**Product:** a programmable robotic dinosaur toy for children from five, driven from a handset.

**Why**
- Parents want a first programming toy. Children want a creature that moves, roars and can be played with by hand.
- We are a toy maker with our own toolroom and hand assembly benches. The toy should sell for at least three years, so tooling can be spread.

**Goals**
- Drives forward and back, turns, and spins on the spot.
- Speed 0.15 m/s on fresh cells, never above 0.3 m/s, so that a stored routine stays on a table.
- Plays back a routine of ten steps, lights its eyes and makes sounds.
- Mouth, head, arms, legs and tail all move. Mouth, head, arms and legs stay where the child leaves them.
- Doesn't tip over when it starts or stops.

**Limits**
- Length 270 mm, height 175 mm in any pose.
- Mass 270 g with cells.
- 4.5 V from household cells that a parent changes; 2 W while driving; one hour of driving on a set.
- Must obey our existing infrared handset (38 kHz).
- Used indoors, on table tops and smooth floors.

**Safety**
- EN 71-1, ASTM F963 and EN 62115.
- Anything a child can grip withstands a 70 N pull and a 0.34 N m twist.
- A cell put in backwards must do no harm.

**Volume and cost**
- 60,000 a year.
- Factory cost at most 8 euros, without handset and box.

# The design

**What the table and the child ask**

The toy weighs at most 0.27 kg, so the floor loads are small: 2.6 N in all. The child's hand sets the strength, with 70 N of pull and 0.34 N m of twist on anything that sticks out. Spinning on the spot needs two sides that can run against each other. A dinosaur's head hangs far forward, so tipping also shapes the layout.

**Rolling feet instead of steps**

Real strides would look best. But each foot's inner edge lies about 4.5 mm from the toy's middle plane, so on one foot the toy falls unless the body also shifts sideways. That takes more drives. A motor with its rotor weighs 17 g, and two more would bring my estimate of 245 g to 279 g, over the limit. So the toy rolls, with one driven wheel and one idler in each foot.

The cost aim settles the rest. Another motor for jaw or head needs its own gears and bridge, so these joints, the arms and the hips are posed by hand. The tail hangs loose on two upright steel pins and swings up to 20 degrees each way when the controller pulses the wheels in turn.

**A gear train that fits a shin**

I use a 130-size brushed motor, 9,600 rpm at 4.5 V. Motors in the torso would compete with the cells for the room between the hips and need a shaft through a moving joint. Standing in the shin, each motor drives its own foot through a crown gear.

The stages are 24:8, 32:8 and 32:8, or 48:1. That gives 200 rpm, and with a 22 mm tyre π × 0.022 × 200/60 = 0.23 m/s unloaded. Leaving out a 4:1 stage would give 0.92 m/s, three times the limit. At the rated 0.02 N m, gear friction included, against 0.078 N m at stall, speed falls to about 0.17 m/s.

The wheel can't shrink much: the gear case reaches 9.75 mm from the axle, which leaves 1.25 mm over the floor. Even with all the weight on two driven wheels and a friction coefficient of 1, a tyre slips at 1.3 N × 11 mm = 0.014 N m, far below stall.

Gears and case are acetal, running on steel pins and a headed steel axle. The same case, gears and axle serve both feet; gears and axle just face the other way. Mirrored cases would need another pair of tools.

**Keeping the toes down**

The snout reaches about 107 mm ahead of the hip axis, while the idlers stand 24.5 mm ahead and the driven wheels 8.5 mm behind. Motors and cells therefore sit low and near the hips. I estimate that the toes lift at about 2 m/s², so the controller is to ramp at 0.9 m/s². If the toy still rears, a skid under each heel, 0.6 mm off the floor and 10.5 mm behind the axle, lands after about 3 degrees.

**Cells between the hips**

Three AA cells weigh about 69 g and three AAA about 35 g. With AA the toy comes to 279 g, so it takes AAA. Driving draws about 0.4 A. At that current an AAA cell gives roughly 0.6 Ah, or 1.5 hours.

The cells lie in a triangle, two below and one above. The tray is about 24 mm wide outside and passes between the hip flanges, which are 24.6 mm apart. Guards stand about 0.4 mm proud of the plus plates, so a reversed cell's flat end touches no plate. The door has a screw that a washer keeps captive.

**Joints that stay where they are put**

Each leg turns 10 degrees either way on a hollow 16 mm acetal pivot. An O-ring between leg and torso has 1.25 mm of room for its 1.5 mm cord, a squeeze of 17%. I estimate 0.4 N m of friction against 0.05 N m from the drive. The pivot's key lies 1.2 mm above the axis, which makes room for the motor's end and lets it fit one way only.

The arms are soft and rub on the shoulder. Rubber rings hold the jaw, which opens 25 degrees. Four pips under the soft collar rub on the neck band and hold the head, which turns 35 degrees each way.

**Skins, soft parts and their tools**

At 60,000 a year, over three years, injection moulds pay. Blow moulding would be cheaper in tools but can't form the bosses, wells and bearing seats inside. Head, torso, tail and legs are ABS halves with walls of about 1.6 mm, parted in their middle planes, so the bosses draw sideways, most with 0.8 degrees of draft. Trim pieces are glued on, which gives the second colour without spraying.

Crest, arms and claws are a flexible polyurethane (TPU), which stands a child's pull better than soft TPE; collar and tyres are TPE. Spikes and fingers bend instead of poking. Eyes and receiver window are polycarbonate, because they pass light and take knocks. The hard teeth end bluntly; the lower tips are at least 1.6 mm long.

Contacts are stamped from 0.3 mm steel and nickel-plated. Cell springs are coiled and soldered to them.

**Leads through moving joints**

One board on the battery tray carries controller, motor bridges and voice chip. Two leads pass through each hollow hip and seven through the neck, for the 38 kHz receiver under the snout window and the eye lamps. The left motor's lead has a loop, so it can be plugged in with the torso open. No two plugs are alike. Motors, speaker, switch, receiver, lamps, O-rings, pins and screws are bought.

**Building and opening it**

Each drive is closed first, then the leg round it. Head, tail and tray are built on their own benches. The right torso half lies open and takes its arm and leg, speaker, switch, tray, head, tail and back cover. After plugging in and testing, the left half goes on with four screws. Parents open only the battery door. The hip discs snap in for good and the trim is glued, so the toy isn't meant for repair.

**Check against the brief**

- Volume: moulding and stamping suit 60,000 a year. Whether hand assembly keeps up isn't shown; the bench time per toy has to be worked out.
- Length: met, 242 mm level and about 243 mm with the body bowed, of 270 mm allowed. Height: met, 149 mm level and about 157 mm with the body reared, of 175 mm.
- Mass: 245 g estimated; to be tested.
- Forward, back, turn and spin: provided by two independent drives; to be tested.
- Speed: 0.17 m/s loaded and 0.23 m/s free by calculation; to be tested.
- Ten-step routine, ramp and stall cut-off: to be tested; the controller's software isn't written.
- Lights and sound: fitted; to be tested.
- Moving parts: met, all five move. Holding a pose: to be tested.
- Tipping: to be tested, also with the body reared.
- Supply: met, 4.5 V. Power: 0.4 A × 4.5 V = 1.8 W; to be tested. One hour of driving: to be tested.
- Handset: the receiver is for 38 kHz; to be tested.
- Smooth floors: to be tested. With 0.6 mm under the skids, the toy will drag on carpet.
- 70 N pull: missed across the jaw and head, at the shoulder stops and at the tail's pins. Pulled down at the chin, about 50 mm ahead of its 7 × 4.8 mm arm, the jaw sees 70 × 50/27 = 130 MPa. Pulled sideways at the snout, 46 mm from the neck's axis, the neck's stop sees about 85 MPa. ABS yields at about 45 MPa. Before release, the jaw's arm, pin and stop and the neck's stop must be made strong enough for this pull, as a snapped jaw can cut a child. It has to be worked out how the throat takes an arm with a section modulus of at least 3,500/45 = 78 mm³, against 27 now, and how the neck's stop gets twice its face beside the chest screw's well. The rest is to be tested, and at risk. The smallest crest neck, 3.2 mm across, sees 70/8.0 = 8.7 MPa, a 2.7 mm finger 12 MPa and a side claw's 2.4 × 4.2 mm web 7 MPa, which is much for soft TPE. So crest, arms and claws are of a polyurethane grade that breaks above 30 MPa, over twice the highest of these; whether it grips the shoulder has to be tested. Pulled square to the line from the hip, 76 mm away, the toes put 70 × 0.076 = 5.3 N m on the hip's stops, about 43 MPa if both levers share it, which leaves no real margin. Pulled up or down at its tip, the tail puts 70 × 0.089 = 6.2 N m on its root pin. The pin's seats in the torso, 2.6 × 2 mm each and 23.4 mm apart, see 6,200/23.4/5.2 = 51 MPa, past yield. The tail tip's own pin, 48 mm from the end, has seats of 2.1 × 2 mm, 15.9 mm apart, which see 70 × 48/15.9/4.2 = 50 MPa. So the hip's stops need more face and both tail pins longer seats before release.
- 0.34 N m twist: missed at the shoulder stops, the rest to be tested. The shoulder stops are the weak spot: 68 N on each 1.04 × 1.4 mm face is about 47 MPa, just over the yield of ABS. A 70 N pull at the hand, 31 mm from the shoulder, can put up to 70 × 0.031 = 2.2 N m on them, less as far as the soft arm bends; but 5 mm of lever, 70 × 0.005 = 0.35 N m, already brings them to yield. Before release, the lugs and the torso's boss round them must be made big enough for that pull; how they fit under the narrow arm has to be worked out. None of these changes to jaw, neck, shoulder, hip and tail is in the model yet: it still has the weak jaw arm, pin and stop, neck stop, shoulder lugs and boss, hip stops and tail pin seats.
- Reversed cell: guarded by shape and by a transistor; to be tested.
- EN 71-1, ASTM F963, EN 62115: to be tested.
- Cost: not costed, so the 8 euros aren't shown; parts, moulding and assembly have to be priced before tools are ordered. Two motors, hand-posed joints and one drive for both feet serve it.

One clash stays open: an arm raised past about 45 degrees stands in the open jaw's way when the head turns about 20 degrees to that side. Either the arm's upper stop comes down from 85 to about 45 degrees, or a test must show that the soft arm gives way and traps no finger.

design.py (build123d, millimetres) builds the pieces and their assembly, and ends with product, the parts list, where each made piece names the folder of its shop programs. Its other words: bodies: what moves as one, the first standing still; joins: how the copies of a body hold; joints: a tree, each at 0 in the pose drawn; holds_by: the pair that keeps a setting, or hand, or load; stops: copies that meet at the end of a range; couples: gears, screws, belts and cables; rolls: how it runs on the floor; springs: their two ends; cables: drawn only; order: each copy with the way it comes from, and how far; show: about six seconds of the product at work; along: threaded on before the wire is fixed; yearly: how many are made in a year; spec: the ratings, loads, sizes and flows of such a product; drives: what moves each axis; tolerances: datums, sizes and fits that matter, by piece. Part 1 of 3:

FILE: design.py
"""A programmable infrared toy dinosaur that rolls on a driven wheel in each foot.

x runs to the tail, y to the robot's right, z up; the hip axis is at x = 0. A side is LEFT (-y) or RIGHT (+y).
"""

from bisect import bisect
from functools import cache
from itertools import accumulate
from math import acos, atan2, cos, degrees, dist, exp, hypot, pi, radians, sin, tan

from build123d import *


SIDES = LEFT, RIGHT = -1, 1
ADD, CUT, KEEP = Mode.ADD, Mode.SUBTRACT, Mode.INTERSECT

# ---------------------------------------------------------------- sizes
WALL, RIB, DRAFT = 1.6, 1.1, 0.8
FIT, RUN = 0.08, 0.25  # gap of a glued seat; play of a moulded pivot, on the diameter
STRETCH = 0.25  # a soft ring is moulded so much under its seat, on the radius
FAR = 30  # beyond every skin

# Tapping screws 2 x 6 and their bosses
SCREW_D, HEAD_D, HEAD_H = 2, 3.8, 1.65
PILOT_D, PILOT_DEEP, CLEAR_D, BOSS_D, WELL_D, WELL_BOSS_D, FLOOR, SPIGOT = 1.6, 8, 2.3, 4.1, 4.8, 6.8, 1.5, 0.8

# Neck: heights are measured along its axis from the torso's end
NECK_AT, NECK_TILT, NECK_SWING = (-30.5, 91.5), 40, 35
BAND_R, BAND_H, COLLAR_R, HEAD_SEAT = 18, 8.6, 16.2, 14
COLLAR_SPIKES, COLLAR_SPIKE_R, COLLAR_H = 8, 19.7, HEAD_SEAT - BAND_H - 0.1
PIPS, PIP_AT, PIP_R, PIP_SQUEEZE = 4, 13.5, 0.9, 0.6  # soft pips under the collar rub on the band; the head's end play takes 0.2 of the squeeze
JOURNAL_R, GROOVE_R, FLANGE_R, FLANGE_H, NECK_LUG = 11.5, 8.8, 11.3, 1.6, 3
BAND_KEY_U, BAND_KEY_D = 14.2, 2.2

# Head
LIP, BROW_R = 1.7, 40
EYE_AT, EYE_UP, EYE_AHEAD, SOCKET_R, SOCKET_DEEP, EYE_R, EYE_H = (-61.8, 16.7, 121.8), 17, 8, 8.6, 2.4, 6.3, 3.6
SNOUT_AT, SNOUT_TILT, SNOUT_PLATE, WINDOW = (-93, 127.3), 25, (13, 7), (5, 1.8)
CREST = [((-74.8, 131.5), (-77.8, 137.2), 5), ((-69, 134.9), (-71.9, 144.2), 5.2), ((-63, 137.8), (-64, 147.3), 5.2), ((-55.5, 138.3), (-52.5, 148.3), 5.4),
         ((-47.8, 134.4), (-42.8, 139.4), 5), ((-43.8, 129.2), (-39.7, 131.3), 3.8), ((-40.3, 124), (-37.3, 125.3), 3.2)]  # foot, tip and width of each spike
HOLDER_T, SEAT_T, LED_TUBE, NOSE_WALL = 1.25, 1.4, 3.4, -102.6
CREST_NECK, CREST_SUNK, CREST_STRIP = 4.2, 0.5, (2, 3.2)  # the small spikes pass the wall at their full width
RECEIVER, RECEIVER_LENS, RECEIVER_OFF, RECEIVER_PITCH, WINDOW_T = (6.95, 5, 2.8), 2, 1, 2.54, 1  # Vishay Minicast case, whose middle lies behind its lens
RECEIVER_FACE, SNOUT_DEEP = -WINDOW_T - RECEIVER_LENS - 0.05, 4.2
PALATE = [(-101.5, 0), (-100.5, 8.8), (-91, 12.5), (-73, 12.5), (-72, 0)]
PALATE_RIBS, PALATE_RIB_H = [(-97, 9, 106.05), (-78, 11.3, 104.75)], 3.5  # x, inner y and z of each seat over the palate's edge
SNOUT_RIB_U, SNOUT_RIB_Y, SNOUT_LEDGE = 2.2, RECEIVER[1] / 2 + 0.2, 1.5  # the snout plate's seats, beside the receiver
UPPER_TEETH = [(-98.5, 5.5, 5, 100), (-90, 10, 4, 101.8), (-83, 10.2, 4, 101.4), (-76.5, 10.2, 3.6, 101.2)]  # x, y, length, z of the tip
UPPER_TIP, LOWER_TIP = 2.2, 1.6  # no tooth ends finer, so none is a sharp point (EN 71-1, ASTM F963)
HEAD_SCREWS = [(-91, 112), (-72, 111), (-44, 114)]  # driven from the right

# Jaw
JAW_AT, JAW_OPEN, JAW_ARM_ANGLE = (-48.9, 101.3), 25, 190
JAW_ARM, JAW_HUB_D, JAW_PIN_D, JAW_PIN_END, JAW_RING = (7, 4.8), 5.5, 3.5, 7.2, 0.8  # the friction rings are squeezed from 1 to JAW_RING
JAW_RIB, JAW_RIB_Y = [(-56, 102), (-57.6, 102), (-59.8, 97.5), (-59.8, 94.7), (-67.5, 94.2), (-68, 80), (-56, 80)], (1.6, 3.6)  # two ribs lead the arm's load into the floor
STERN, THROAT = [(-55, 0), (-54.7, 7), (-52.5, 13.5), (-48, 14)], [(-57, 106), (-53.4, 102), (-51.6, 97), (-45, 97), (-45, 106)]  # the jaw's corners reach back beside the throat
MOUTH = [(-101.3, 0), (-100, 7), (-93, 11.8), (-80, 14), (-66, 15.7), (-57, 15.7)]
DECK_AT, DECK_TILT, DECK_T, DECK_END = (-100, 94), 3.5, 1.3, -60
LOWER_TEETH = [(-99, 2.2, 3.8, 0.7, 100), (-96.2, 7.5, 7.4, 0.5, 102.4), (-88.8, 10.4, 7.8, 0.44, 100.2), (-82.4, 11.4, 7.4, 0.46, 101),
               (-75.9, 12.3, 6.8, 0.5, 100.8), (-70.2, 12.9, 6.2, 0.52, 101.6), (-63.8, 13.4, 7.2, 0.46, 103.6)]  # x, y, length, thickness to length, z of the tip
DECK_PEGS, PEG_D = (-90, -72), 2
TONGUE = [(-94.5, 0), (-93, 5.5), (-80, 8.5), (-62, 10.5)]

# Torso
RUMP_STEP, RUMP_END = 0.7, 49
RUMP = [(8, 100), (15, 92.5), (21.5, 86.5), (24, 79), (27, 69), (27, 52), (34, 28), (60, 28), (60, 100)]
HIP_Z, HIP_SWING = 62.3, 10
POCKET_AT, POCKET_Y, POCKET_R, POCKET_FLANK = (3, 57.5), 15.4, 19.8, 45  # the dish behind each thigh
COVER = [(-11.5, 0), (-11, 13), (5, 12.5), (21, 11.8), (39.5, 11), (41.5, 0)]
COVER_STEP = [(15.8, 0), (16.8, 6), (20.4, 12.2), (50, 12.2)]
COVER_FLANGE = 1.2
COVER_LEDGE, COVER_LEDGE_Y = [(-4, 88.05), (9, 85.95), (21, 83.6)], 12.3  # in each torso half, under the cover's flange
PANEL, PANEL_RIM, PANEL_H = [(-9.5, 0), (-8.5, 7.5), (2, 9.8), (13, 10), (13.8, 0)], 1.6, 1.1
RUMP_PANEL = [(20, 0), (21, 4.5), (36, 3), (37, 0)]
CHEST_SCREW, CHEST_RECESS, LAMP_AT, LAMP_SUNK = (-34.4, 73.8), [(-4.4, 0), (-2, 2.15), (3.6, 2.15), (6.8, 0)], (-39.7, 78.3), 1
RIGHT_SCREWS = [(38.2, 75), (-23.5, 54), (-16.3, 90.3)]
SPEAKER_AT, SPEAKER_Y, SPEAKER_D, SPEAKER_H = (-22.5, 70.7), 7.5, 20, 3.2
BAFFLE_D, SPEAKER_RIBS = (17.2, 19.6), (50, 170, 280)  # a closed ring seals the speaker's rim to the wall round the sound holes
GRILLE, GRILLE_D = [(x, z + k % 2 * 1.5) for k, x in enumerate((-27.7, -25.1, -22.5, -19.9)) for z in (65, 68, 71, 74) if (k, z) != (0, 65)], 1.8
SWITCH_AT, SWITCH_Y, SWITCH, KNOB, SWITCH_THROW = (29.6, 76), 15.2, (8.6, 3.7, 3.2), (1.5, 5), 2  # SS12D00 slide switch
SWITCH_PIN, SWITCH_PITCH = 3.5, 2.5  # its pins lie between the tray's roof and the board

# Arms
SHOULDER_AT, SHOULDER_Y, ARM_Y, ARM_RANGE = (-26.5, 83), 19.2, 23.3, (-5, 85)
ARM_PLATE, ARM_PLATE_H = [(-23.5, 84), (-27.5, 75), (-22, 72.3), (-15, 72.3), (-15, 78)], 0.6
SHOULDER_D, SHOULDER_WALL, ARM_GRIP, ARM_FLOAT = 8.4, 2.6, 0.4, 0.1  # the screw seats on the peg's end, and the arm's soft face takes up the float
ARM_PEG_D, ARM_LUG, ARM_LUG_R, ARM_SCREW_L, ARM_SCREW_HEAD = 4, (1.6, 1.4), 3, 5, 6
ARM_ANCHOR, ARM_ANCHOR_SUNK = (6.6, 5.6, 1.4), 3.2  # the peg's head, which the arm is moulded over

# Tail
TAIL_Z, TAIL_ROOT_X, TAIL_TIP_X, TAIL_SWING = 72.5, 46.3, 87.5, 20
TAIL_PIN_D, ROOT_PIN_L, TIP_PIN_L, ROOT_SEAT, TIP_SEAT = 2, 26, 18, 10.4, 6.9  # steel pivot pins; seats: height of the thrust faces over the axis
TAIL_RIM, TAIL_RIM_GAP = [(49.5, 13.4), (54.5, 12.5), (55.5, 12), (58, 9.3)], 3.8  # x and radius; the rim meets the rump's end, 12 beside the pivot
TIP_RING = (84.3, 88.6, 10.5)
TAIL_PLATE, TAIL_TAB = ((62.5, 83.7), (80.5, 81.6), 4.2), (5.5, 2)
TAIL_SCREW, TIP_SCREW, TAIL_PEG, TIP_PEG = (60, 73), (97, 72.7), (77, 72.7), (114, 74.3)

# Battery tray, in its own frame: u along the cells, v across, w up from the lower cells' axes
TRAY_AT, TRAY_TILT, TRAY_WALL, TRAY_END, TRAY_TOP = (13, 53), 12, 1.2, 24.7, 14.7
CELL_D, CELL_L, CELL_PITCH = 10.3, 44.3, 10.7  # IEC R03 (AAA): the bay takes 10.5 x 44.5
UPPER_CELL = CELL_PITCH * sin(radians(60))
TRAY_ROOF = TRAY_TOP + TRAY_WALL
DOOR = [(-33.6, 0), (-33, 4), (-25, 5), (-21.7, 10.9), (23.9, 11.5), (24.6, 0)]
DOOR_SCREW_U, DOOR_SEAT, CELL_RIBS = -29.4, 0.4, (-13, 13)
KEEPER_D, KEEPER_T = 3.2, 0.25  # a washer on the door's screw makes it captive (EN 62115)
STRIP, BEND_R, PLATE_W, PLATE_PAST = 0.3, 0.6, 4.5, 3
PLATE_U = TRAY_END - 0.2 - STRIP  # a cell's plus bears on a plate here, its minus on a spring on the plate opposite
SPRING_D, SPRING_WIRE, SPRING_COILS, SPRING_FREE = 4.5, 0.4, 4, 7  # 0.9 N/mm: with the plates lying back on the walls, 1.5 N on a cell of 43.5, 2.4 N on one of 44.5; solid at 2.8
SPRING_L = 2 * PLATE_U - CELL_L
CELLS = [(0, UPPER_CELL, -1), (-CELL_PITCH / 2, 0, 1), (CELL_PITCH / 2, 0, 1)]  # v, w and the end that the plus points to
RIBBON_U, RIBBON_W, RIBBON_T, RIBBON_LOW = -2, 6, 0.1, -7
PAD_L, TAG_L, TAG_HOLE, BRIDGE_FROM, TRAY_PEG_U, TRAY_PEG_D, TRAY_PEG_HOLE = 8.5, 11, (9.5, 1), 3, 6.2, 1.8, 2
STAKE_D, STAKE_H = 3.2, 0.9
FENCE_T, FENCE_H = 0.65, 0.8  # a rib parts each end contact from the bridge beside it: they lie two cells apart, ahead of the fuse
PLUS_GUARD, CONTACT_SLOT_V = 0.5, 7.9  # a guard stands proud beside each plus plate: a cell's pip (0.8 at least) reaches the plate, a reversed cell's flat end doesn't
EARS, EAR_T, EAR_V, EAR_TOP, LUG_V = (-24.5, 8), 1.6, 12.15, 15, 10.9  # the tray's ears sit in lugs of the torso
BOARD_U, BOARD_HALF, BOARD_W, BOARD_T, BOARD_POST_U = (-19, 18), 12.5, 23.7, 1.2, 13.5
BOARD_NOTCH = (-1.5, 2.8)
PLUGS = {"cells": (-4.3, 0), "left motor": (-8.3, -9), "right motor": (-8, 9), "loom": (-15.9, 5.8), "head": (-15.9, -5.3)}

# Hip cranks
HIP_D, CRANK_R, CRANK_T, HIP_PAD = 16, 11, 1.5, 1.2  # the pad doubles the torso's wall round the crank
HIP_KEY, HIP_KEY_UP, HIP_KEY_END, HIP_SCREW_OFF, HIP_SLOT = 7.4, 1.2, 19.8, 4.6, (3.2, 5.4)  # the slot passes the motor's plug
LEVERS, LEVER_R, LEVER_W = (232, 308), 15, 5
CLICKS, CLICK_H, CLICK_W = 4, 0.15, 0.8  # ridges on the flange drop into grooves at 0 and at each end of the swing
HIP_CORD, HIP_RING_D, HIP_RING_SUNK = 1.5, 20, (0.5, 0.45)  # the O-ring's room in torso and leg: squeezed 17%, 27% between clicks; it holds 0.4 N m, the drive asks 0.05

# Legs, about each leg's own middle plane
LEG_Y, RIM_Z, LEG_FLAT, LEG_FLAT_Z = 25, 3, 9.3, 39
SEAM, SEAM_GAP = ((-6, 3), (-16, 21)), 0.25
TOE_X, TOE_LEAN, TOE_CREASE_Y, TOE_CREASE, CLAW_Y = -36.4, 4, 5.2, 0.9, 9
CLAW_WEB, CLAW_BAR, CLAW_TOP = 2.4, 2.3, 10
TOE_SCREW, TOE_SEAT = (-28.3, 10.2), 8.1
SOLE_Z, SOLE_T, SOLE_SCREW, SOLE_TAB = 4.3, 1.4, (-18.5, 13.4), (2.5, 7.5)
SKID_AT, SKID_D = (19, 0.6), 3.2  # lands after 3 degrees, if the toy rears
LEG_SCREWS = [(-10.6, 54), (14.5, 67.5), (-9.3, 41.5)]  # driven from the inner side
TRIM, PLATE_BULGE = 1.3, 2.2
THIGH_PLATE = [(-28, 77), (-6.5, 75.5), (-9.5, 60), (-10.2, 48), (-9.8, 40), (-10.8, 35.5), (-28, 33.5)]
HEEL = [(0.3, RIM_Z), (FAR, RIM_Z + 0.5), (FAR, 35.5), (10, 36.5), (8, 24), (4.4, 19)]
HEEL_PANEL = [(7.3, 6.3), (FAR + 2, 5.8), (FAR + 2, 20.6), (9.3, 20.1)]
STRUTS = [[(-11, 41), (-11, 36), (-9, 30), (-6.5, 27), (4, 22), (5, 26.2), (-4.5, 30.2), (-7, 34), (-8.5, 41)],
          [(1.2, 54), (1.9, 41.5), (4.5, 35), (9.8, 35), (7.8, 42.5), (7.2, 54)]]
CUFF = [(4.3, 37.2), (2.2, 33.5), (3, 27), (6, 23), (12.5, 23), (12.5, 37.9)]
KNEE_AT, KNEE_D, KNEE_Y, KNEE_UP = (6.6, 23.8), 9.8, 15.6, 18
RING_R, RING_SEAT, RING_H, DISC_R, DISC_SEAT = 12.3, 10.2, 4.6, 7.2, 1.3
CATCH_R, LEDGE_Y, CATCH_W, CATCH_T, CATCH_BARB = 4.8, 6.5, 3, 0.9, 0.45  # the disc snaps into a bore of the leg for good

# Drive: module 0.5, 8:24 crown, 8:32, 8:32 = 48:1, 200 rpm and 0.23 m/s at 4.5 V without load
MODULE, PINION_Z, CROWN_Z, WHEEL_Z, SHIFT, BACKLASH = 0.5, 8, 24, 32, 0.3, 0.08  # contact ratio 1.25 in each stage, 1.1 with all play taken up
CENTRES = MODULE * (PINION_Z + WHEEL_Z) / 2 + 0.05
CROWN_TIP, CROWN_ROOT, CROWN_BACK = 1.7, 2.8, 3.9  # from the motor's axis; the tooth force keeps the crown's back on the case
CROWN_FLANKS = [(5.9, 0.21, 0.55), (6.9, 0.12, 0.8)]  # radius, and half a tooth's width at tip and root, as the pinion rolls it out
TYRE_D, HUB_D, TYRE_W, IDLER_D, AXLE_D, PIN_D, PIN_L, GEAR_RUN = 22, 17, 3.4, 12, 2, 1.5, 10, 0.1
AXLE_AT, CROWN_AT, IDLER_AT = (8.5, TYRE_D / 2), (5, 21.7), (-24.5, IDLER_D / 2)
CASE_IN, CASE_OUT, GEAR_END, GEAR_FACE, WEB_SUNK = 3.95, 5.7, 3.8, 2, 0.6
AXLE_SEAT_D, AXLE_COLLAR, AXLE_END, KNURL_GRIP = 2.4, (3.2, 0.6), 9.7, 0.06  # the output gear stops on the collar, the wheel on the axle's end
WHEEL_Y, TYRE_Y, TYRE_ROOM = CASE_OUT + 0.2, CASE_OUT + 0.6, 0.6  # only the wheel's hub can touch the case
IDLER_W, CROWN_GATE_R, SPUR_GATE_R, GATE_SUNK = 5.6, 3, 1.35, 0.55  # no gate's vestige lies on a face that rubs
MOTOR_D, MOTOR_FLATS, MOTOR_L, MOTOR_SHAFT, MOTOR_Z, PINION_OFF = 20.1, 15.1, 25, 6, CROWN_AT[1] + 9.1, 2  # 130 frame
MOTOR_BOSS, MOTOR_REAR, MOTOR_CHEEK = (6.15, 1.7), (10, 2.3), (4, 0.9, 2.5)
PINION_FACE, PINION_HUB_D, PINION_GRIP = 2.2, 4.8, 0.04  # only the plain hub is pressed on, flush with the shaft's end
CASE_SCREWS, CASE_PEGS, CASE_PEG_D = [(-14.5, 10), (14.5, 23.6)], [(-7.3, 15.5), (4.5, 26.3)], 2.4
CASE_DOWELS, CASE_DOWEL, CASE_SEAT = [(-11.9, 12.5), (12.5, 26.9)], (1.6, 2.5), 4.7  # the screws' heads are sunk to clear the leg
COVER_PLAY, CASE_SLOT, SEAT_POSITION = 0.08, 0.4, 0.12  # the rear dowel locates the cover; the front one and the idler's pin lie in slots that point to it

# ---------------------------------------------------------------- skins
# A skin is (rows, points along, points across, draft from the parting). Each row is a station across the side view:
# (x and z of its end a, x and z of its end b, half width, fullness toward a and b (2 is an ellipse), place of the widest line from b to a).
# Head, torso, tail and legs are closed from two drafted halves, so a seam runs round each
HEAD = ((
    (-105, 113, -105.5, 110, 0, 2, 2, 0.5),
    (-103, 118.5, -106, 104.5, 6, 2, 3, 0.35),
    (-98, 124.5, -101, 104, 13.5, 2.1, 4.2, 0.25),
    (-90, 129.5, -92, 103.5, 18.5, 2.3, 4.6, 0.25),
    (-79, 128.5, -80, 102.5, 19.5, 2.4, 4.6, 0.25),
    (-70, 134.5, -69, 102, 18, 2.5, 4.6, 0.25),
    (-60, 140, -61, 104.7, 18.5, 2.8, 3.6, 0.3),
    (-47.5, 136.5, -54.5, 105.4, 18.5, 2.8, 2.9, 0.3),
    (-41, 124, -53, 101, 16.5, 2.3, 2.4, 0.4),
    (-34, 115.5, -51.5, 96, 14, 2, 2.1, 0.5),
    (-28.5, 110.5, -49.5, 93, 13.5, 2, 2, 0.5)), 76, 61, 1.5)
JAW = ((
    (-103.5, 93.5, -103.5, 92, 0, 2, 2, 0.5),
    (-103.5, 96, -103.5, 88.5, 6, 3, 2.2, 0.65),
    (-98, 96, -98, 86, 13, 4.5, 2.4, 0.75),
    (-88, 95.5, -88, 85, 15.5, 4.5, 2.4, 0.75),
    (-77, 96.5, -77, 86.5, 17, 4.5, 2.5, 0.75),
    (-67, 98.5, -65, 82, 18.5, 4.5, 2.5, 0.8),
    (-59, 102, -58, 90, 19, 4.5, 2.8, 0.8),
    (-52, 103.5, -52, 98.5, 18, 4, 3.5, 0.6),
    (-52, 102, -52, 100, 0, 2, 2, 0.5)), 50, 37, 0)
JAW_ROOM = (tuple((xa, za + 10, xb, zb, half, 4, full, waist * (za - zb) / (za + 10 - zb)) for xa, za, xb, zb, half, _, full, waist in JAW[0][:-1]), *JAW[1:])
TORSO = ((
    (-17.5, 103, -44, 81, 17, 2, 2, 0.5),
    (-13, 100, -41, 72, 18.5, 2, 2, 0.5),
    (-7, 97, -34, 56, 21, 2.2, 2, 0.55),
    (2, 94, -17, 41.5, 23, 2.4, 2.1, 0.6),
    (12, 92, 4, 33, 24, 2.4, 2.2, 0.6),
    (24, 89.5, 22, 37.5, 23.5, 2.3, 2.2, 0.6),
    (36, 87, 37.5, 48.5, 18.5, 2.1, 2.1, 0.55),
    (49.5, 86, 49.5, 59, 13.5, 2, 2, 0.5)), 36, 33, 1.5)
LEG = ((  # about the leg's own middle plane
    (23, 2.5, -43, 2.5, 20.5, 3, 2.4, 0.6),
    (24, 9, -42, 9, 19.5, 3, 2.3, 0.62),
    (23, 16, -38, 16.5, 16.5, 2.9, 2.15, 0.61),
    (21.5, 20.5, -26, 20.5, 13.7, 2.8, 1.7, 0.62),
    (20.5, 23, -11, 20, 12.1, 2.7, 1.6, 0.48),
    (17, 32, -12, 30, 10.5, 2.6, 1.9, 0.64),
    (18, 40, -15.5, 40, 11, 2.6, 2.1, 0.58),
    (21.5, 52, -17.5, 52, 12.5, 2.6, 2.4, 0.5),
    (23, 64, -17, 64, 12.5, 2.5, 2.5, 0.5),
    (20.5, 76, -12, 76, 9, 2.4, 2.4, 0.5),
    (10, 81.5, -2.5, 81.5, 4, 2.2, 2.2, 0.5),
    (4.5, 81.5, 2.5, 81.5, 0, 2, 2, 0.5)), 70, 45, 1.5)
TAIL = ((
    (43, 82.5, 43, 62.5, 10, 2.2, 2.2, 0.5),
    (47, 82.5, 47, 62.5, 10.5, 2.2, 2.2, 0.5),
    (51.5, 82.5, 51.5, 62.5, 10, 2, 2, 0.5),
    (52, 86.5, 52, 60, 10.2, 2, 2, 0.5),
    (60, 84.5, 60, 62, 10.5, 2.1, 2.1, 0.5),
    (72, 82.5, 72, 63, 9.5, 2.1, 2.1, 0.5),
    (81, 82, 81, 63, 6.7, 2.1, 2.1, 0.5),
    (83, 79, 83, 66, 6.8, 2.2, 2.2, 0.5),
    (86, 79, 86, 66, 7, 2.2, 2.2, 0.5),
    (90.5, 79, 90.5, 66, 6.5, 2.2, 2.2, 0.5)), 50, 21, 1.5)
TIP = ((
    (85, 82.5, 85, 62.5, 10, 2, 2, 0.5),
    (95, 81.5, 95, 64, 8.5, 2, 2, 0.5),
    (107, 80.5, 109, 66.5, 7, 2, 2, 0.5),
    (119, 80.5, 122, 70.5, 4.5, 2, 2, 0.5),
    (129, 82, 131.5, 76.5, 2.8, 2, 2, 0.5),
    (133.5, 83.5, 136, 80.5, 1.8, 2, 2, 0.5),
    (134.5, 82.5, 135.3, 81.5, 0, 2, 2, 0.5)), 50, 21, 1.5)
TIP_ROOM = ((
    (83, 81, 83, 64, 8.7, 2, 2, 0.5),
    (95, 80, 95, 65.5, 7, 2, 2, 0.5),
    (107, 79, 109, 68, 5.5, 2, 2, 0.5),
    (119, 79, 121.5, 72, 3.1, 2, 2, 0.5),
    (127, 80.2, 128.3, 76.8, 1.7, 2, 2, 0.5),
    (130.5, 81, 131.5, 79, 1, 2, 2, 0.5),
    (130.8, 80.4, 131.2, 79.6, 0, 2, 2, 0.5)), 40, 17, 1.5)
ARM = ((  # about the arm's own middle plane
    (-26, 88.5, -27.5, 88.5, 0, 2, 2, 0.5),
    (-22.5, 88.5, -31, 88.5, 2.6, 2.2, 2.2, 0.5),
    (-19.5, 83, -33, 83, 4, 2.6, 2.6, 0.5),
    (-22, 74, -33.5, 76.5, 3.6, 2.4, 2.4, 0.5),
    (-25.5, 65, -32.5, 72, 3.8, 2.2, 2.2, 0.5),
    (-32.5, 64.5, -35, 71.5, 3.6, 2, 2, 0.5),
    (-40, 65, -40, 70, 2.7, 2, 2, 0.5),
    (-44.5, 65.5, -44.5, 70.7, 3.3, 2.2, 2.2, 0.5),
    (-48.5, 66.5, -48.5, 69.7, 3, 2.2, 2.2, 0.5),
    (-48.5, 67.7, -48.5, 68.5, 0, 2, 2, 0.5)), 60, 21, 1.5)
CLAW = ((
    (-33, 13.5, -33, 5, 4.2, 2, 2, 0.65),
    (-36.5, 15, -36.5, 4, 5.2, 2, 2, 0.5),
    (-41.5, 11.5, -41.5, 1.8, 4.6, 2, 2, 0.45),
    (-46, 5.5, -46, 0.8, 2.5, 2, 2, 0.45),
    (-47.3, 3, -47.3, 1, 1, 2, 2, 0.45),
    (-47.3, 2.3, -47.3, 1.6, 0, 2, 2, 0.5)), 30, 21, 0)
SIDE_CLAW = ((
    (-32.5, 12, -32.5, 5, 2.3, 2, 2, 0.7),
    (-36, 12.3, -36, 4, 2.9, 2, 2, 0.55),
    (-40, 9.3, -40, 2.3, 2.7, 2, 2, 0.5),
    (-43, 4.8, -43, 0.8, 1.5, 2, 2, 0.5),
    (-43.8, 2.8, -43.8, 1, 0.8, 2, 2, 0.5),
    (-43.8, 2.2, -43.8, 1.5, 0, 2, 2, 0.5)), 30, 21, 0)


# ---------------------------------------------------------------- shaping tools
def between(rows, t):
    """The station at t, 0 to 1, on the cubic B-spline that the rows guide."""
    spans = len(rows) - 3
    k = min(int(t * spans), spans - 1)
    knot = lambda i: min(max(i - 3, 0), spans)
    row = list(rows[k:k + 4])
    for level in (1, 2, 3):
        for j in range(3, level - 1, -1):
            f = (t * spans - knot(j + k)) / (knot(j + k + 4 - level) - knot(j + k))
            row[j] = [p + (q - p) * f for p, q in zip(row[j - 1], row[j])]
    return row[3]


def evenly(items, gap, count):
    """So many items at even distances along a fine chain of them."""
    run = [0, *accumulate(gap(p, q) for p, q in zip(items, items[1:]))]
    spots = [(bisect(run, s := run[-1] * k / (count - 1)) - 1, s) for k in range(1, count - 1)]
    inner = [[p + (q - p) * (s - run[i]) / (run[i + 1] - run[i]) for p, q in zip(items[i], items[i + 1])] for i, s in spots]
    return [items[0], *inner, items[-1]]


def station(row, count):
    """Points of half a section, from its end a over the widest line to its end b."""
    xa, za, xb, zb, half, full_a, full_b, waist = row
    xm, zm, fine = xb + (xa - xb) * waist, zb + (za - zb) * waist, []
    for k in range(161):
        (x, z, n), c, s = (xa, za, full_a) if k < 80 else (xb, zb, full_b), abs(cos(k * pi / 160)), sin(k % 160 * pi / 160)
        r = (c ** n + s ** n) ** (-1 / n)
        fine.append((xm + (x - xm) * c * r, half * s * r, zm + (z - zm) * c * r))
    return [Vector(*p) for p in evenly(fine, dist, count)]


@cache
def net(rows, along, across):
    """The points of a skin's right half, and the outward normal at each."""
    gap = lambda p, q: hypot(dist(p[:2], q[:2]), dist(p[2:4], q[2:4]), 1.4 * (p[4] - q[4]))
    grid = [station(row, across) for row in evenly([between(rows, k / 400) for k in range(401)], gap, along)]
    rim = [(0, j) for j in range(across - 1, 0, -1)] * (rows[0][4] == 0) + [(i, 0) for i in range(along)]
    rim += [(along - 1, j) for j in range(1, across - 1)] * (rows[-1][4] == 0) + [(i, across - 1) for i in range(along - 1, -1, -1)]
    at = lambda i, j: grid[min(max(i, 0), along - 1)][min(max(j, 0), across - 1)]
    normals = [[(at(i, j + 1) - at(i, j - 1)).cross(at(i + 1, j) - at(i - 1, j)) for j in range(across)] for i in range(along)]
    way = 1 if normals[along // 2][across // 2].Y > 0 else -1
    for (i, j), before, after in zip(rim, rim[-1:] + rim, rim[1:] + rim[:1]):
        ends = [p if p != (i, j) and abs(p[1] - j) < 2 else (i, j) for p in (before, after)]
        normals[i][j] = Vector(0, 1, 0).cross(at(*ends[1]) - at(*ends[0]))
    return grid, [[n.normalized() * way for n in line] for line in normals]


def points(form, depth=0, swell=None):
    """The net, sunk by depth, raised by swell(point, normal), and leaning in from the parting plane for draft."""
    rows, along, across, lean = form
    sunk = lambda p, n: p + n * ((swell(p, n) if swell else 0) - depth) - Vector(n.X, 0, n.Z) * (tan(radians(lean)) * p.Y)
    grid = [[sunk(p, n) for p, n in zip(*line)] for line in zip(*net(rows, along, across))]
    for k in (0, -1):
        if rows[k][4]:
            xa, za, xb, zb = rows[k][:4]
            grid[k] = [p.project_to_plane(Plane((xa, 0, za), z_dir=(za - zb, 0, xb - xa))) for p in grid[k]]
        else:
            grid[k] = [grid[k][0] + (grid[k][-1] - grid[k][0]) * (j / (across - 1)) for j in range(across)]
    return grid


@cache
def skin(form, side=0, depth=0, swell=None):
    """The solid inside a sculpted skin: its LEFT or RIGHT half, or with side 0 the whole."""
    right = Face.make_surface_from_array_of_points(points(form, depth, swell), tol=0.03, min_deg=3)
    faces = [right] * (side >= 0) + [right.mirror(Plane.XZ)] * (side <= 0)
    seam = [e for e in right.edges() if abs((e @ 0.5).Y) < 1e-3]
    for end in [e for e in right.edges() if abs((e @ 0.5).Y) > 1e-3]:
        chord = Edge.make_line(end @ 0, end @ 1)
        faces.append(Face(Wire([end if side >= 0 else chord, end.mirror(Plane.XZ) if side <= 0 else chord])))
        seam.append(chord)
    return Solid(Shell(faces + ([Face(Wire(seam))] if side else []))).fix()


def inset(outline, by):
    """A polygon's corners, moved inward."""
    turn = sum(p[0] * q[1] - q[0] * p[1] for p, q in zip(outline, [*outline[1:], outline[0]]))
    out = []
    for before, p, after in zip([outline[-1], *outline], outline, [*outline[1:], outline[0]]):
        u, v = (Vector(*p) - Vector(*before)).normalized(), (Vector(*after) - Vector(*p)).normalized()
        step = Vector(-(u + v).Y, (u + v).X) * ((by if turn > 0 else -by) / (1 + u.dot(v)))
        out.append((p[0] + step.X, p[1] + step.Y))
    return out


def loop(corners, round_by):
    """A closed wire through the corners, each rounded over up to round_by along both its sides."""
    if not round_by:
        return Wire.make_polygon(corners)
    near = lambda p, q: p + (q - p) * min(round_by / (q - p).length, 0.45)
    bends = [(near(p, a), p, near(p, b)) for a, p, b in zip([corners[-1], *corners], corners, [*corners[1:], corners[0]])]
    return Wire([e for this, then in zip(bends, bends[1:] + bends[:1]) for e in (Edge.make_bezier(*this), Edge.make_line(this[2], then[0]))])


def prism(outline, z0, z1, draft=1.0, round_by=0, at=Plane.XY):
    """An outline at z0, drawn to z1; it narrows on the way by the draft angle."""
    ends = [(outline, z0), (inset(outline, abs(z1 - z0) * tan(radians(draft))), z1)]
    return Solid.make_loft([loop([at.from_local_coords((u, v, z)) for u, v in shape], round_by) for shape, z in ends], ruled=True)


def sideways(outline, y0, y1, draft=1.0, round_by=0):
    """A prism along y, from an outline in x and z."""
    return prism(outline, -y0, -y1, draft, round_by, Plane.XZ)


def right_through(outline, round_by=0):
    return sideways(outline, -FAR, FAR, 0, round_by)


def box(u0, u1, v0, v1):
    return [(u0, v0), (u1, v0), (u1, v1), (u0, v1)]


def both(half):
    """An outline that is symmetric about its first axis, from the corners on one side."""
    return [*half, *((u, -v) for u, v in reversed(half) if v)]


def turned(outline, centre, angle):
    """An outline turned anticlockwise about its origin, which then lies at centre."""
    c, s = cos(radians(angle)), sin(radians(angle))
    return [(centre[0] + u * c - v * s, centre[1] + u * s + v * c) for u, v in outline]


def fan(width, reach, centre, start, end):
    """The room that a lug sweeps as it turns about centre from one angle to a greater one."""
    arc = [turned([(reach, 0)], centre, start + (end - start) * k / 4)[0] for k in (1, 2, 3)]
    return [*turned([(0, -width / 2), (reach, -width / 2)], centre, start), *arc, *turned([(reach, width / 2), (0, width / 2)], centre, end)]


def rod(start, end, d, d_end=None):
    """A round bar or cone from one point to another."""
    way = Vector(end) - Vector(start)
    at = Plane(start, z_dir=way)
    return Solid.make_cylinder(d / 2, way.length, at) if d_end in (None, d) else Solid.make_cone(d / 2, d_end / 2, way.length, at)


def post(place, y0, y1, d, draft=0.7):
    """A boss or core pin along y at place (x, z), d across at y0; it narrows toward y1 by the draft angle."""
    return rod((place[0], y0, place[1]), (place[0], y1, place[1]), d, d - 2 * abs(y1 - y0) * tan(radians(draft)))


def spun(profile, at=Plane.XY):
    """A profile of (radius, height) corners, turned about a plane's normal."""
    return Solid.revolve(Face(Wire.make_polygon([at.from_local_coords((r, 0, h)) for r, h in profile])), 360, Axis(at.origin, at.z_dir))


def spike(foot, tip, d, d_tip, squash=1.0, belly=0.0, long=(1, 0, 0)):
    """A round-ended cone, d across at its foot in the direction long, and squash times that across it; belly swells its flank."""
    way = Vector(tip) - Vector(foot)
    h, r = way.length, d_tip / 2
    x = Vector(long) - way.normalized() * way.normalized().dot(Vector(long))
    at = Plane(foot, x, way)
    flank = Edge.make_spline([(d / 2, 0, 0), ((d / 2 + r) / 2 + belly, 0, (h - r) / 2), (r, 0, h - r)])
    nose = Edge.make_spline([(r, 0, h - r), (0, 0, h)], [flank % 1, (-1, 0, 0)])
    solid = Solid.revolve(Face(Wire([Edge.make_line((0, 0, 0), (d / 2, 0, 0)), flank, nose, Edge.make_line((0, 0, h), (0, 0, 0))])), 360, Axis.Z)
    return at * (solid if squash == 1 else solid.transform_geometry(Matrix([[1, 0, 0, 0], [0, squash, 0, 0], [0, 0, 1, 0]])))


def ramp(v, v0, v1):
    """0 at v0, rising smoothly to 1 at v1."""
    t = min(max((v - v0) / (v1 - v0), 0), 1)
    return t * t * (3 - 2 * t)


# ---------------------------------------------------------------- swellings on the skins
def eye_plane(side):
    up, ahead = radians(EYE_UP), radians(EYE_AHEAD)
    return Plane((EYE_AT[0], side * EYE_AT[1], EYE_AT[2]), (cos(ahead), side * sin(ahead), 0), (-sin(ahead) * cos(up), side * cos(ahead) * cos(up), sin(up)))


def brow(p, n, eye=eye_plane(RIGHT)):
    """Evens the skin round the eye to a ball, which raises the brow over it."""
    height, away = (p - eye.origin).dot(eye.z_dir), (p - eye.origin).length
    return ((SOCKET_R ** 2 - away ** 2) / (2 * BROW_R) - height) * ramp(away, 2.2 * SOCKET_R, 0.95 * SOCKET_R)


def face(p, n):
    """The brow, and the lip that runs round the snout."""
    line = 105.8 + 1.7 * ramp(p.X, -78, -106) + 1.5 * ramp(p.X, -75, -58)
    return brow(p, n) + LIP * exp(-((p.Z - line) / 2.5) ** 2) * hypot(n.X, n.Y) * ramp(p.X, -60, -92)


def toes(p, n):
    """The two creases that part the toes."""
    crease = TOE_CREASE_Y + 0.06 * (p.X - TOE_X)
    return -TOE_CREASE * exp(-((p.Y - crease) / 1.7) ** 2) * ramp(p.X, -12, -32) * ramp(p.Z, 7, 12)


def thigh_bulge(p, n):
    return PLATE_BULGE * exp(-((p.Z - 58) / 17) ** 2) * ramp(-n.X, 0.15, 0.8) * ramp(p.Z, 30, 38)


# ---------------------------------------------------------------- frames and screw bosses
def tilted(place, angle):
    """A frame in the middle plane whose top leans forward by the angle."""
    return Plane((place[0], 0, place[1]), (cos(radians(angle)), 0, sin(radians(angle))), (-sin(radians(angle)), 0, cos(radians(angle))))


def across(place, y, side, angle=0):
    """A frame at (x, z) whose normal points to that side; its first axis rises from +x by the angle."""
    return Plane((place[0], y, place[1]), (cos(radians(angle)), 0, sin(radians(angle))), (0, side, 0))


def in_frame(frame, shape):
    """A piece that is cut from a skin, about the origin of its own frame."""
    with BuildPart() as piece:
        add(frame.to_local_coords(shape))
    return piece.part


NECK, TRAY, SNOUT, DECK = tilted(NECK_AT, NECK_TILT), tilted(TRAY_AT, TRAY_TILT), tilted(SNOUT_AT, SNOUT_TILT), tilted(DECK_AT, DECK_TILT)
HIP = (0, HIP_Z)
HIP_U, _, HIP_W = TRAY.to_local_coords(Vector(0, 0, HIP_Z))
on_neck = lambda outline: turned(outline, NECK_AT, NECK_TILT)
LEFT_SCREWS = [CHEST_SCREW]
CRANK_Y = POCKET_Y - WALL  # the crank's flange bears on the torso's inner face
HIP_JOURNAL = LEG_Y - LEG_FLAT + HIP_RING_SUNK[1] - CRANK_Y
HIP_PAD_OUTLINE = box(EARS[0] - 2.5, EARS[1] + 2.5, -20, HIP_W + 8.5)  # from lug to lug, and short of the board


def bosses(places, side, driven_from):
    """What a half shell carries for its screws: the wall of a well on the side they are driven from, else a post."""
    return [post(p, 0, side * FAR, WELL_BOSS_D if side == driven_from else BOSS_D + 0.03, -DRAFT) for p in places]


def spigots(places, side, driven_from):
    """The ends of the posts, which enter the other half and locate it."""
    return [post(p, side * 0.5, -side * SPIGOT, BOSS_D) for p in places if side != driven_from]


def wells(places, side, driven_from, grow=0):
    return [post(p, side * (SPIGOT + FLOOR - grow), side * FAR, WELL_D + 2 * grow, -DRAFT) for p in places if side == driven_from]


def screw_holes(places, side, driven_from, deep=PILOT_DEEP):
    if side != driven_from:
        return [post(p, -side * 1, side * (deep - SPIGOT), PILOT_D + 0.05, 0.6) for p in places]
    return [across(p, 0, side) * spun([(0, -1), (BOSS_D / 2 + 0.3, -1), (BOSS_D / 2 + 0.05, SPIGOT), (CLEAR_D / 2, SPIGOT), (CLEAR_D / 2, 3), (0, 3)]) for p in places]


def screws_at(places, driven_from, y=0):
    return [across(p, y + driven_from * (SPIGOT + FLOOR), driven_from).location for p in places]


def oval(length, width, grow=0):
    return box(-length / 2 - grow, length / 2 + grow, -width / 2 - grow, width / 2 + grow)


# ---------------------------------------------------------------- head
def neck_spigot(grow=0):
    """The journal for collar and band, the groove for the torso's wall and the flange under it."""
    top, low = HEAD_SEAT + 1 + 2 * grow, -WALL - 0.3
    if not grow:
        return spun([(0, top), (JOURNAL_R, top), (JOURNAL_R, 0.45), (GROOVE_R, 0.15), (GROOVE_R, low + 0.15), (FLANGE_R, low - 0.15), (FLANGE_R - 0.2, low - FLANGE_H + 0.3),
                     (GROOVE_R - 2.5, low - FLANGE_H - 0.2), (0, low - FLANGE_H - 0.2)], NECK)
    return spun([(0, top), (JOURNAL_R - grow, top), (JOURNAL_R - grow, 0.9 + grow), (GROOVE_R - grow, 0.2 + grow), (GROOVE_R - grow, low - 5), (0, low - 5)], NECK)


def head_seat(side, grow=0):
    """Trims the neck to the shoulder that the collar bears on."""
    return sideways(on_neck(box(-20, 20, 0, HEAD_SEAT + grow)), -side, side * FAR, -DRAFT)


def spike_of_crest(foot, tip, d, gap=0):
    """A spike and its neck through the wall."""
    way = (Vector(tip[0], 0, tip[1]) - Vector(foot[0], 0, foot[1])).normalized()
    base = Vector(foot[0], 0, foot[1]) - way * CREST_SUNK
    stem = rod(base - way * (WALL + 1.2), base + way * 0.5, min(d, CREST_NECK) + 2 * gap)
    return [stem, rod(base - way * gap, base + way * 2, d + 2 * gap + 0.2, d - 0.4) if gap else spike(base, (tip[0], 0, tip[1]), d + 0.2, 1.3)]


def snout_outline(grow, low=-7):
    return prism(oval(*SNOUT_PLATE, grow), low, 3, 0, 0.45 * (SNOUT_PLATE[1] + 2 * grow), SNOUT)


def palate_outline(grow, top=108):
    return prism(inset(both(PALATE), -grow), 98, top, 0, 2)


def seat_ribs(side):
    """Notched ribs that the palate and the snout plate bear on when they are pushed in."""
    rib = lambda outline, y: sideways(outline, side * y, side * FAR, -DRAFT) & skin(HEAD, 0, WALL / 2, brow)
    palate = [rib(box(x - RIB / 2, x + RIB / 2, z - WALL, z + PALATE_RIB_H), y) - palate_outline(FIT, z) for x, y, z in PALATE_RIBS]
    snout = [rib(turned(box(u - RIB / 2, u + RIB / 2, -SNOUT_DEEP - SNOUT_LEDGE, 0), SNOUT_AT, SNOUT_TILT), SNOUT_RIB_Y) - snout_outline(FIT, -SNOUT_DEEP - FIT)
             for u in (-SNOUT_RIB_U, SNOUT_RIB_U)]
    return palate + snout


def head_notches(side, gap=FIT):
    """Openings along the seam."""
    arm, shut, wide = JAW_ARM[1] / 2 + 0.03, JAW_ARM_ANGLE, JAW_ARM[0] / 2 + JAW_RING
    throat = [*turned([(0, -arm), (10, -arm)], JAW_AT, shut), *turned([(10, arm), (0, arm)], JAW_AT, shut + JAW_OPEN)]
    return [*(s for c in CREST for s in spike_of_crest(*c, gap)), snout_outline(gap), palate_outline(gap), sideways(throat, -side, side * wide, 0), post(JAW_AT, -side, side * wide, JAW_HUB_D + 0.6, 0)]


def eye_seat(side, grow=0):
    """A cup, whose flanks lean enough to be drawn sideways."""
    r, floor = SOCKET_R + FIT + grow, -SOCKET_DEEP - HOLDER_T - grow
    return spun([(0, 3), (r + 1.35, 3), (r + 0.45 * floor, floor), (0, floor)], eye_plane(side))


def lamp_hole(side):
    waist = -SOCKET_DEEP - HOLDER_T - SEAT_T / 2
    return spun([(0, waist + 1), (3.3, waist + 1), (2.85, waist), (3.3, waist - 1), (0, waist - 1)], eye_plane(side))


@cache
def head_half(side):
    bearing_boss = post(JAW_AT, side * (JAW_ARM[0] / 2 + JAW_RING), side * FAR, JAW_PIN_D + 3.6, -DRAFT)
    with BuildPart() as room:
        add(skin(HEAD, 0, WALL, brow))
        add([head_seat(side, WALL), sideways(box(NOSE_WALL - 5, NOSE_WALL, 100, 125), -side, side * FAR, -DRAFT)], mode=CUT)
        add([*bosses(HEAD_SCREWS, side, RIGHT), eye_seat(side, SEAT_T)], mode=CUT)
        add(bearing_boss, mode=CUT)
    with BuildPart() as neck:
        add(neck_spigot())
        add(sideways(on_neck(box(-FLANGE_R, -GROOVE_R + 1, -WALL - 1, 1)), -NECK_LUG / 2, NECK_LUG / 2, 0))  # ends the head's turn
        split(bisect_by=Plane.XZ, keep=Keep.TOP if side == LEFT else Keep.BOTTOM)
    with BuildPart() as shell:
        add(skin(HEAD, side, 0, face))
        add(head_seat(side), mode=CUT)
        add(neck.part)
        add(room.part, mode=CUT)
        add(neck_spigot(WALL) - bearing_boss, mode=CUT)
        add(head_notches(side), mode=CUT)
        add(seat_ribs(side))
        add([eye_seat(side), lamp_hole(side)], mode=CUT)
        add(post(JAW_AT, 0, side * (JAW_PIN_END + 0.5), JAW_PIN_D + RUN, 0), mode=CUT)
        if side == RIGHT:
            add(wells(HEAD_SCREWS, side, RIGHT), mode=CUT)
        else:
            add(spigots(HEAD_SCREWS, side, RIGHT))
        add(screw_holes(HEAD_SCREWS, side, RIGHT), mode=CUT)
    return shell.part


def make_head_left():
    return head_half(LEFT)


def make_head_right():
    return head_half(RIGHT)

def make_crest():
    thick, half = CREST_STRIP
    line = lambda depth: [(row[0].X, row[0].Z) for row in points(HEAD, depth, brow)][31:67:2]
    strip = line(WALL + 0.5) + line(WALL + 0.5 + thick)[::-1]
    with BuildPart() as crest:
        with BuildSketch(Plane.XZ):  # the strip lies under the crown
            with BuildLine():
                outer, inner = Spline(strip[:len(strip) // 2]), Spline(strip[len(strip) // 2:])
                Line(outer @ 1, inner @ 0)
                Line(inner @ 1, outer @ 0)
            make_face()
        extrude(amount=half, both=True)
        add([s for c in CREST for s in spike_of_crest(*c)])
    return crest.part


def make_eye_holder():
    floor = -SOCKET_DEEP
    with BuildPart() as holder:
        with BuildSketch(Plane.XZ):
            Polygon((1.55, floor), (EYE_R + FIT, floor), (EYE_R + FIT + 0.05, floor + 0.6), (SOCKET_R - 1.05, 0.1), (SOCKET_R + 0.045, 0.1), (SOCKET_R - 1.65, floor - HOLDER_T),
                    (2.7, floor - HOLDER_T), (2.6, floor - LED_TUBE), (1.55, floor - LED_TUBE), align=None)  # the tube takes the LED
        revolve(axis=Axis.Z)
    return holder.part


def make_eye():
    with BuildPart() as eye:
        with BuildSketch(Plane.XZ):
            with BuildLine():
                ThreePointArc((EYE_R, 0.5), (0.55 * EYE_R, 0.5 + 0.735 * (EYE_H - 0.5)), (0, EYE_H))
                Line((0, EYE_H), (0, EYE_H - 1.2))
                ThreePointArc((0, EYE_H - 1.2), (0.45 * EYE_R, 0.735 * (EYE_H - 1.2)), (EYE_R - 1.3, 0))
                Polyline((EYE_R - 1.3, 0), (EYE_R, 0), (EYE_R, 0.5))
            make_face()
        revolve(axis=Axis.Z)
    return eye.part


def receiver_seat(gap):
    """The room for the receiver's body and lens, in the snout plate's frame."""
    return [prism(turned(oval(*RECEIVER[:2], gap), (RECEIVER_OFF, 0), 0), RECEIVER_FACE + gap - FIT, -SNOUT_DEEP - 1, 0), rod((0, 0, -SNOUT_DEEP), (0, 0, gap - FIT - WINDOW_T), 2 * (RECEIVER_LENS + gap))]


def make_snout_plate():
    with BuildPart() as plate:
        add(skin(HEAD, 0, -0.4, brow))
        add(snout_outline(0), mode=KEEP)
        add(prism(oval(30, 30), -SNOUT_DEEP, -10, 0, 0, SNOUT), mode=CUT)
        add([SNOUT * room for room in receiver_seat(FIT)], mode=CUT)
        add(prism(oval(*WINDOW, 0.05), -SNOUT_DEEP, 3, 0, 0.8, SNOUT), mode=CUT)
    return in_frame(SNOUT, plate.part)


def make_window():
    with BuildPart() as window:
        add(prism(oval(*WINDOW), 0, WINDOW_T, 0, 0.8))
    return window.part


def make_palate():
    with BuildPart() as palate:
        add(skin(HEAD, 0, 0, face))
        add(palate_outline(0), mode=KEEP)
        add(skin(HEAD, 0, WALL, brow), mode=CUT)
        add([spike((x, s * y, tip + (4.6 if tip <= 100 else 2.5)), (x, s * y, tip), d, UPPER_TIP, 0.6, 0.15) for x, y, d, tip in UPPER_TEETH for s in (LEFT, RIGHT)])
    return palate.part


# ---------------------------------------------------------------- jaw
def mouth(grow=0):
    return prism(inset(both(MOUTH), -grow), 104, 80, DRAFT, 3)


def make_jaw():
    wide, thick = JAW_ARM
    with BuildPart() as room:
        add(skin(JAW_ROOM, 0, WALL))
        add(mouth(0.15), mode=KEEP)
        add([rod((x, 0, 99), (x, 0, 80), BOSS_D, BOSS_D + 0.5) & DECK * prism(box(0, 40, -5, 5), -DECK_T, -20, 0) for x in DECK_PEGS], mode=CUT)  # posts under the teeth
        add([sideways(JAW_RIB, 0, s * 5, 0) & prism(box(-70, -50, *sorted((s * JAW_RIB_Y[0], s * JAW_RIB_Y[1]))), 80, 104, 0.6) for s in (LEFT, RIGHT)], mode=CUT)
    with BuildPart() as jaw:
        add(skin(JAW))
        add([prism(both(STERN), 106, 85, -DRAFT, 2), right_through(THROAT)], mode=CUT)
        add(sideways(turned(box(0, 7.4, -thick / 2, thick / 2), JAW_AT, JAW_ARM_ANGLE), -wide / 2, wide / 2, 0))  # the arm reaches into the throat
        add(post(JAW_AT, -wide / 2, wide / 2, JAW_HUB_D, 0))
        add(post(JAW_AT, -JAW_PIN_END, JAW_PIN_END, JAW_PIN_D, 0))
        add(room.part, mode=CUT)
        add([rod((x, 0, 97), (x, 0, 88), PEG_D + 0.3, PEG_D + 0.1) for x in DECK_PEGS], mode=CUT)
    return jaw.part


def make_lower_teeth():
    """In the frame of the deck that carries them."""
    local = lambda x, y, z: DECK.to_local_coords(Vector(x, y, z))
    rim = [(x - DECK_AT[0], y) for x, y in [*MOUTH[:-1], (DECK_END, MOUTH[-1][1])]]
    with BuildPart() as teeth:
        add(prism(inset(both(rim), 0.25), 0, -DECK_T, DRAFT, 3))
        for x, y, d, squash, z in LOWER_TEETH:
            tip = local(x, y, z)
            long = (0, 1, 0) if y < 3 else (1, 0.9 if y < 9 else 0.17, 0)
            add([spike((tip.X, s * y, -0.3), (tip.X - 0.3, s * y, tip.Z), d, max(0.3 * d, LOWER_TIP), squash, 0.05 * d, (long[0], s * long[1], 0)) for s in (LEFT, RIGHT)])
        add([rod(((u := (x - DECK_AT[0]) / cos(radians(DECK_TILT)) - 0.12), 0, -1), (u, 0, -4.3), PEG_D + 0.1, PEG_D - 0.25) for x in DECK_PEGS])
        with Locations(*[(x - DECK_AT[0] + 5, 0) for x in DECK_PEGS]):  # for the tongue's pegs
            Hole(PEG_D / 2 + 0.05)
    return teeth.part


def make_tongue():
    outline = both([(x - DECK_AT[0], y) for x, y in TONGUE])
    with BuildPart() as tongue:
        add(prism(outline, 0, 1.2, 8, 3))
        add([rod((12, s * 2.4, 0.2), (36, s * 4, 0.4), 3.6, 6) for s in (LEFT, RIGHT)])
        add([Pos(12, s * 2.4, 0.2) * Solid.make_sphere(1.85) for s in (LEFT, RIGHT)])
        split(bisect_by=Plane.XY)
        add([rod((x - DECK_AT[0] + 5, 0, 0.5), (x - DECK_AT[0] + 5, 0, -2.5), PEG_D) for x in DECK_PEGS])
    return tongue.part


# ---------------------------------------------------------------- collar and neck band
def make_collar():
    high, bore = COLLAR_H, JOURNAL_R - STRETCH
    with BuildPart() as collar:
        with BuildSketch(Plane.XZ):
            Polygon((bore, -high / 2), (COLLAR_R - 0.7, -high / 2), (COLLAR_R, 0), (COLLAR_R - 1, high / 2), (bore, high / 2), (bore - 0.05, 0), align=None)
        revolve(axis=Axis.Z)
        stud = Solid.make_loft([Wire.make_polygon([(r, u, v) for u, v in oval(w, h)]) for r, w, h in ((COLLAR_R - 1.4, 8, high - 0.4), (COLLAR_SPIKE_R, 0.9, 0.8))], ruled=True)
        with PolarLocations(0, COLLAR_SPIKES, 180 / COLLAR_SPIKES):
            add(stud)
        with Locations((0, 0, BAND_H - PIP_SQUEEZE + PIP_R - HEAD_SEAT + high / 2)), PolarLocations(PIP_AT, PIPS, 45):
            Sphere(PIP_R)
    return collar.part


def make_neck_band():
    bore, under = JOURNAL_R + RUN / 2, BAND_H - WALL
    with BuildPart() as band:
        with BuildSketch(Plane.XZ):
            with BuildLine():
                Polyline((BAND_R - 3, BAND_H), (bore + 0.4, BAND_H), (bore, BAND_H - 0.4), (bore + 0.1, 0.05), (bore + 1.3, 0.05), (bore + 1.45, under), (BAND_R - 2.7, under),
                         (BAND_R - 2, under - 1), (BAND_R - WALL, 0.05), (BAND_R, 0.05), (BAND_R - 0.5, BAND_H - 2.8))
                RadiusArc((BAND_R - 0.5, BAND_H - 2.8), (BAND_R - 3, BAND_H), -3.2)
            make_face()
        revolve(axis=Axis.Z)
        add(prism(box(bore + 0.7, BAND_R - 1.2, -BAND_KEY_D / 2 - 0.1, BAND_KEY_D / 2 + 0.1), 0.05, under - 0.9, -DRAFT))  # a web with a pin keys it to the torso
        add([prism(box(bore + 0.7, BAND_R - 2.2, -1.25, 1.25), under - 1, under + 0.3, 0), rod((BAND_KEY_U, 0, 1), (BAND_KEY_U, 0, -WALL), BAND_KEY_D)])
    return band.part


# ---------------------------------------------------------------- torso
def rump_region(side):
    return sideways(RUMP, -side, side * FAR, DRAFT)


def neck_end(side, depth=0):
    return sideways(on_neck(box(-25, 25, -depth, 10)), -side, side * FAR, -DRAFT)


def rump_end(side):
    return sideways(box(RUMP_END, 60, 50, 95), -side, side * FAR, -DRAFT)


def pocket(side, grow=0):
    return post(POCKET_AT, side * (POCKET_Y - grow), side * FAR, 2 * (POCKET_R + grow * tan(radians(45 - POCKET_FLANK / 2))), -POCKET_FLANK)


def cover_outline(grow):
    return prism(inset(both(COVER), -grow - 0.12), 78.8, 110, DRAFT, 2)


def door_outline(grow, top=3):
    return prism(inset(both(DOOR), -grow), -25, top, 0, 2, TRAY)


def pivot_hole(x, length, play):
    """For a pin of the tail: it lies in the seam, and blind ends keep it in."""
    return rod((x, 0, TAIL_Z - length / 2 - 0.1), (x, 0, TAIL_Z + length / 2 + 0.1), TAIL_PIN_D + play)


def torso_notches(side):
    """Openings along the seam."""
    bore = rod(NECK.from_local_coords((0, 0, -WALL - 0.5)), NECK.from_local_coords((0, 0, 2)), 2 * GROOVE_R + RUN + 0.15)
    swing = prism(fan(NECK_LUG + 0.06, FLANGE_R + 0.6, (0, 0), 180 - NECK_SWING, 180 + NECK_SWING), -WALL - 0.5, 2, 0, 0, NECK)
    key = rod(NECK.from_local_coords((BAND_KEY_U, 0, -WALL - 0.3)), NECK.from_local_coords((BAND_KEY_U, 0, 2)), BAND_KEY_D + 0.2)
    lamp = rod((LAMP_AT[0] + 0.5, 0, LAMP_AT[1]), (LAMP_AT[0] - 6, 0, LAMP_AT[1]), 3.1)
    return [bore, swing, key, lamp, cover_outline(0.12), door_outline(0.15), pivot_hole(TAIL_ROOT_X, ROOT_PIN_L, RUN)]


def shoulder_seat(side):
    """The bore for an arm's peg, the seat of its screw's head and the room that its two lugs sweep."""
    swings = [fan(ARM_LUG[0] + 0.04, ARM_LUG_R + 0.25, SHOULDER_AT, a - ARM_RANGE[1], a - ARM_RANGE[0]) for a in (0, 180)]
    return [post(SHOULDER_AT, side * 14, side * FAR, ARM_PEG_D + RUN, 0), post(SHOULDER_AT, side * (SHOULDER_Y - SHOULDER_WALL + ARM_FLOAT), side * 12, ARM_SCREW_HEAD + 0.4, 0),
            *(sideways(swing, side * (SHOULDER_Y - ARM_LUG[1] - 0.15), side * FAR, 0) for swing in swings)]


def hip_seat(side):
    """The room for the crank's flange and for the swing of its levers, and the grooves that it clicks into."""
    swings = [sideways(fan(LEVER_W + 0.06, LEVER_R + 0.5, HIP, a - HIP_SWING, a + HIP_SWING), side * CRANK_Y, side * 10, 0) for a in LEVERS]
    grooves = [across(HIP, side * CRANK_Y, side, a + k * HIP_SWING) * click(0.03) for a in range(0, 360, 360 // CLICKS) for k in (-1, 0, 1)]
    return [post(HIP, side * CRANK_Y, side * 10, 2 * CRANK_R + 0.6, 0), *swings, *grooves]


def shoulder_dish(side, grow=0):
    return post(SHOULDER_AT, side * (SHOULDER_Y - grow), side * FAR, 1.7 * SHOULDER_D + grow, -45)


def chest_recess(grow=0):
    """The long well of the chest screw."""
    return sideways(turned(inset(both(CHEST_RECESS), -grow), CHEST_SCREW, 90), -SPIGOT - FLOOR + 1.5 * grow, -FAR, -DRAFT, 3)


def switch_recess(grow=0):
    return sideways(turned(oval(8, 5, grow), SWITCH_AT, 0), SWITCH_Y + WALL - grow, FAR, -12, 1.5)
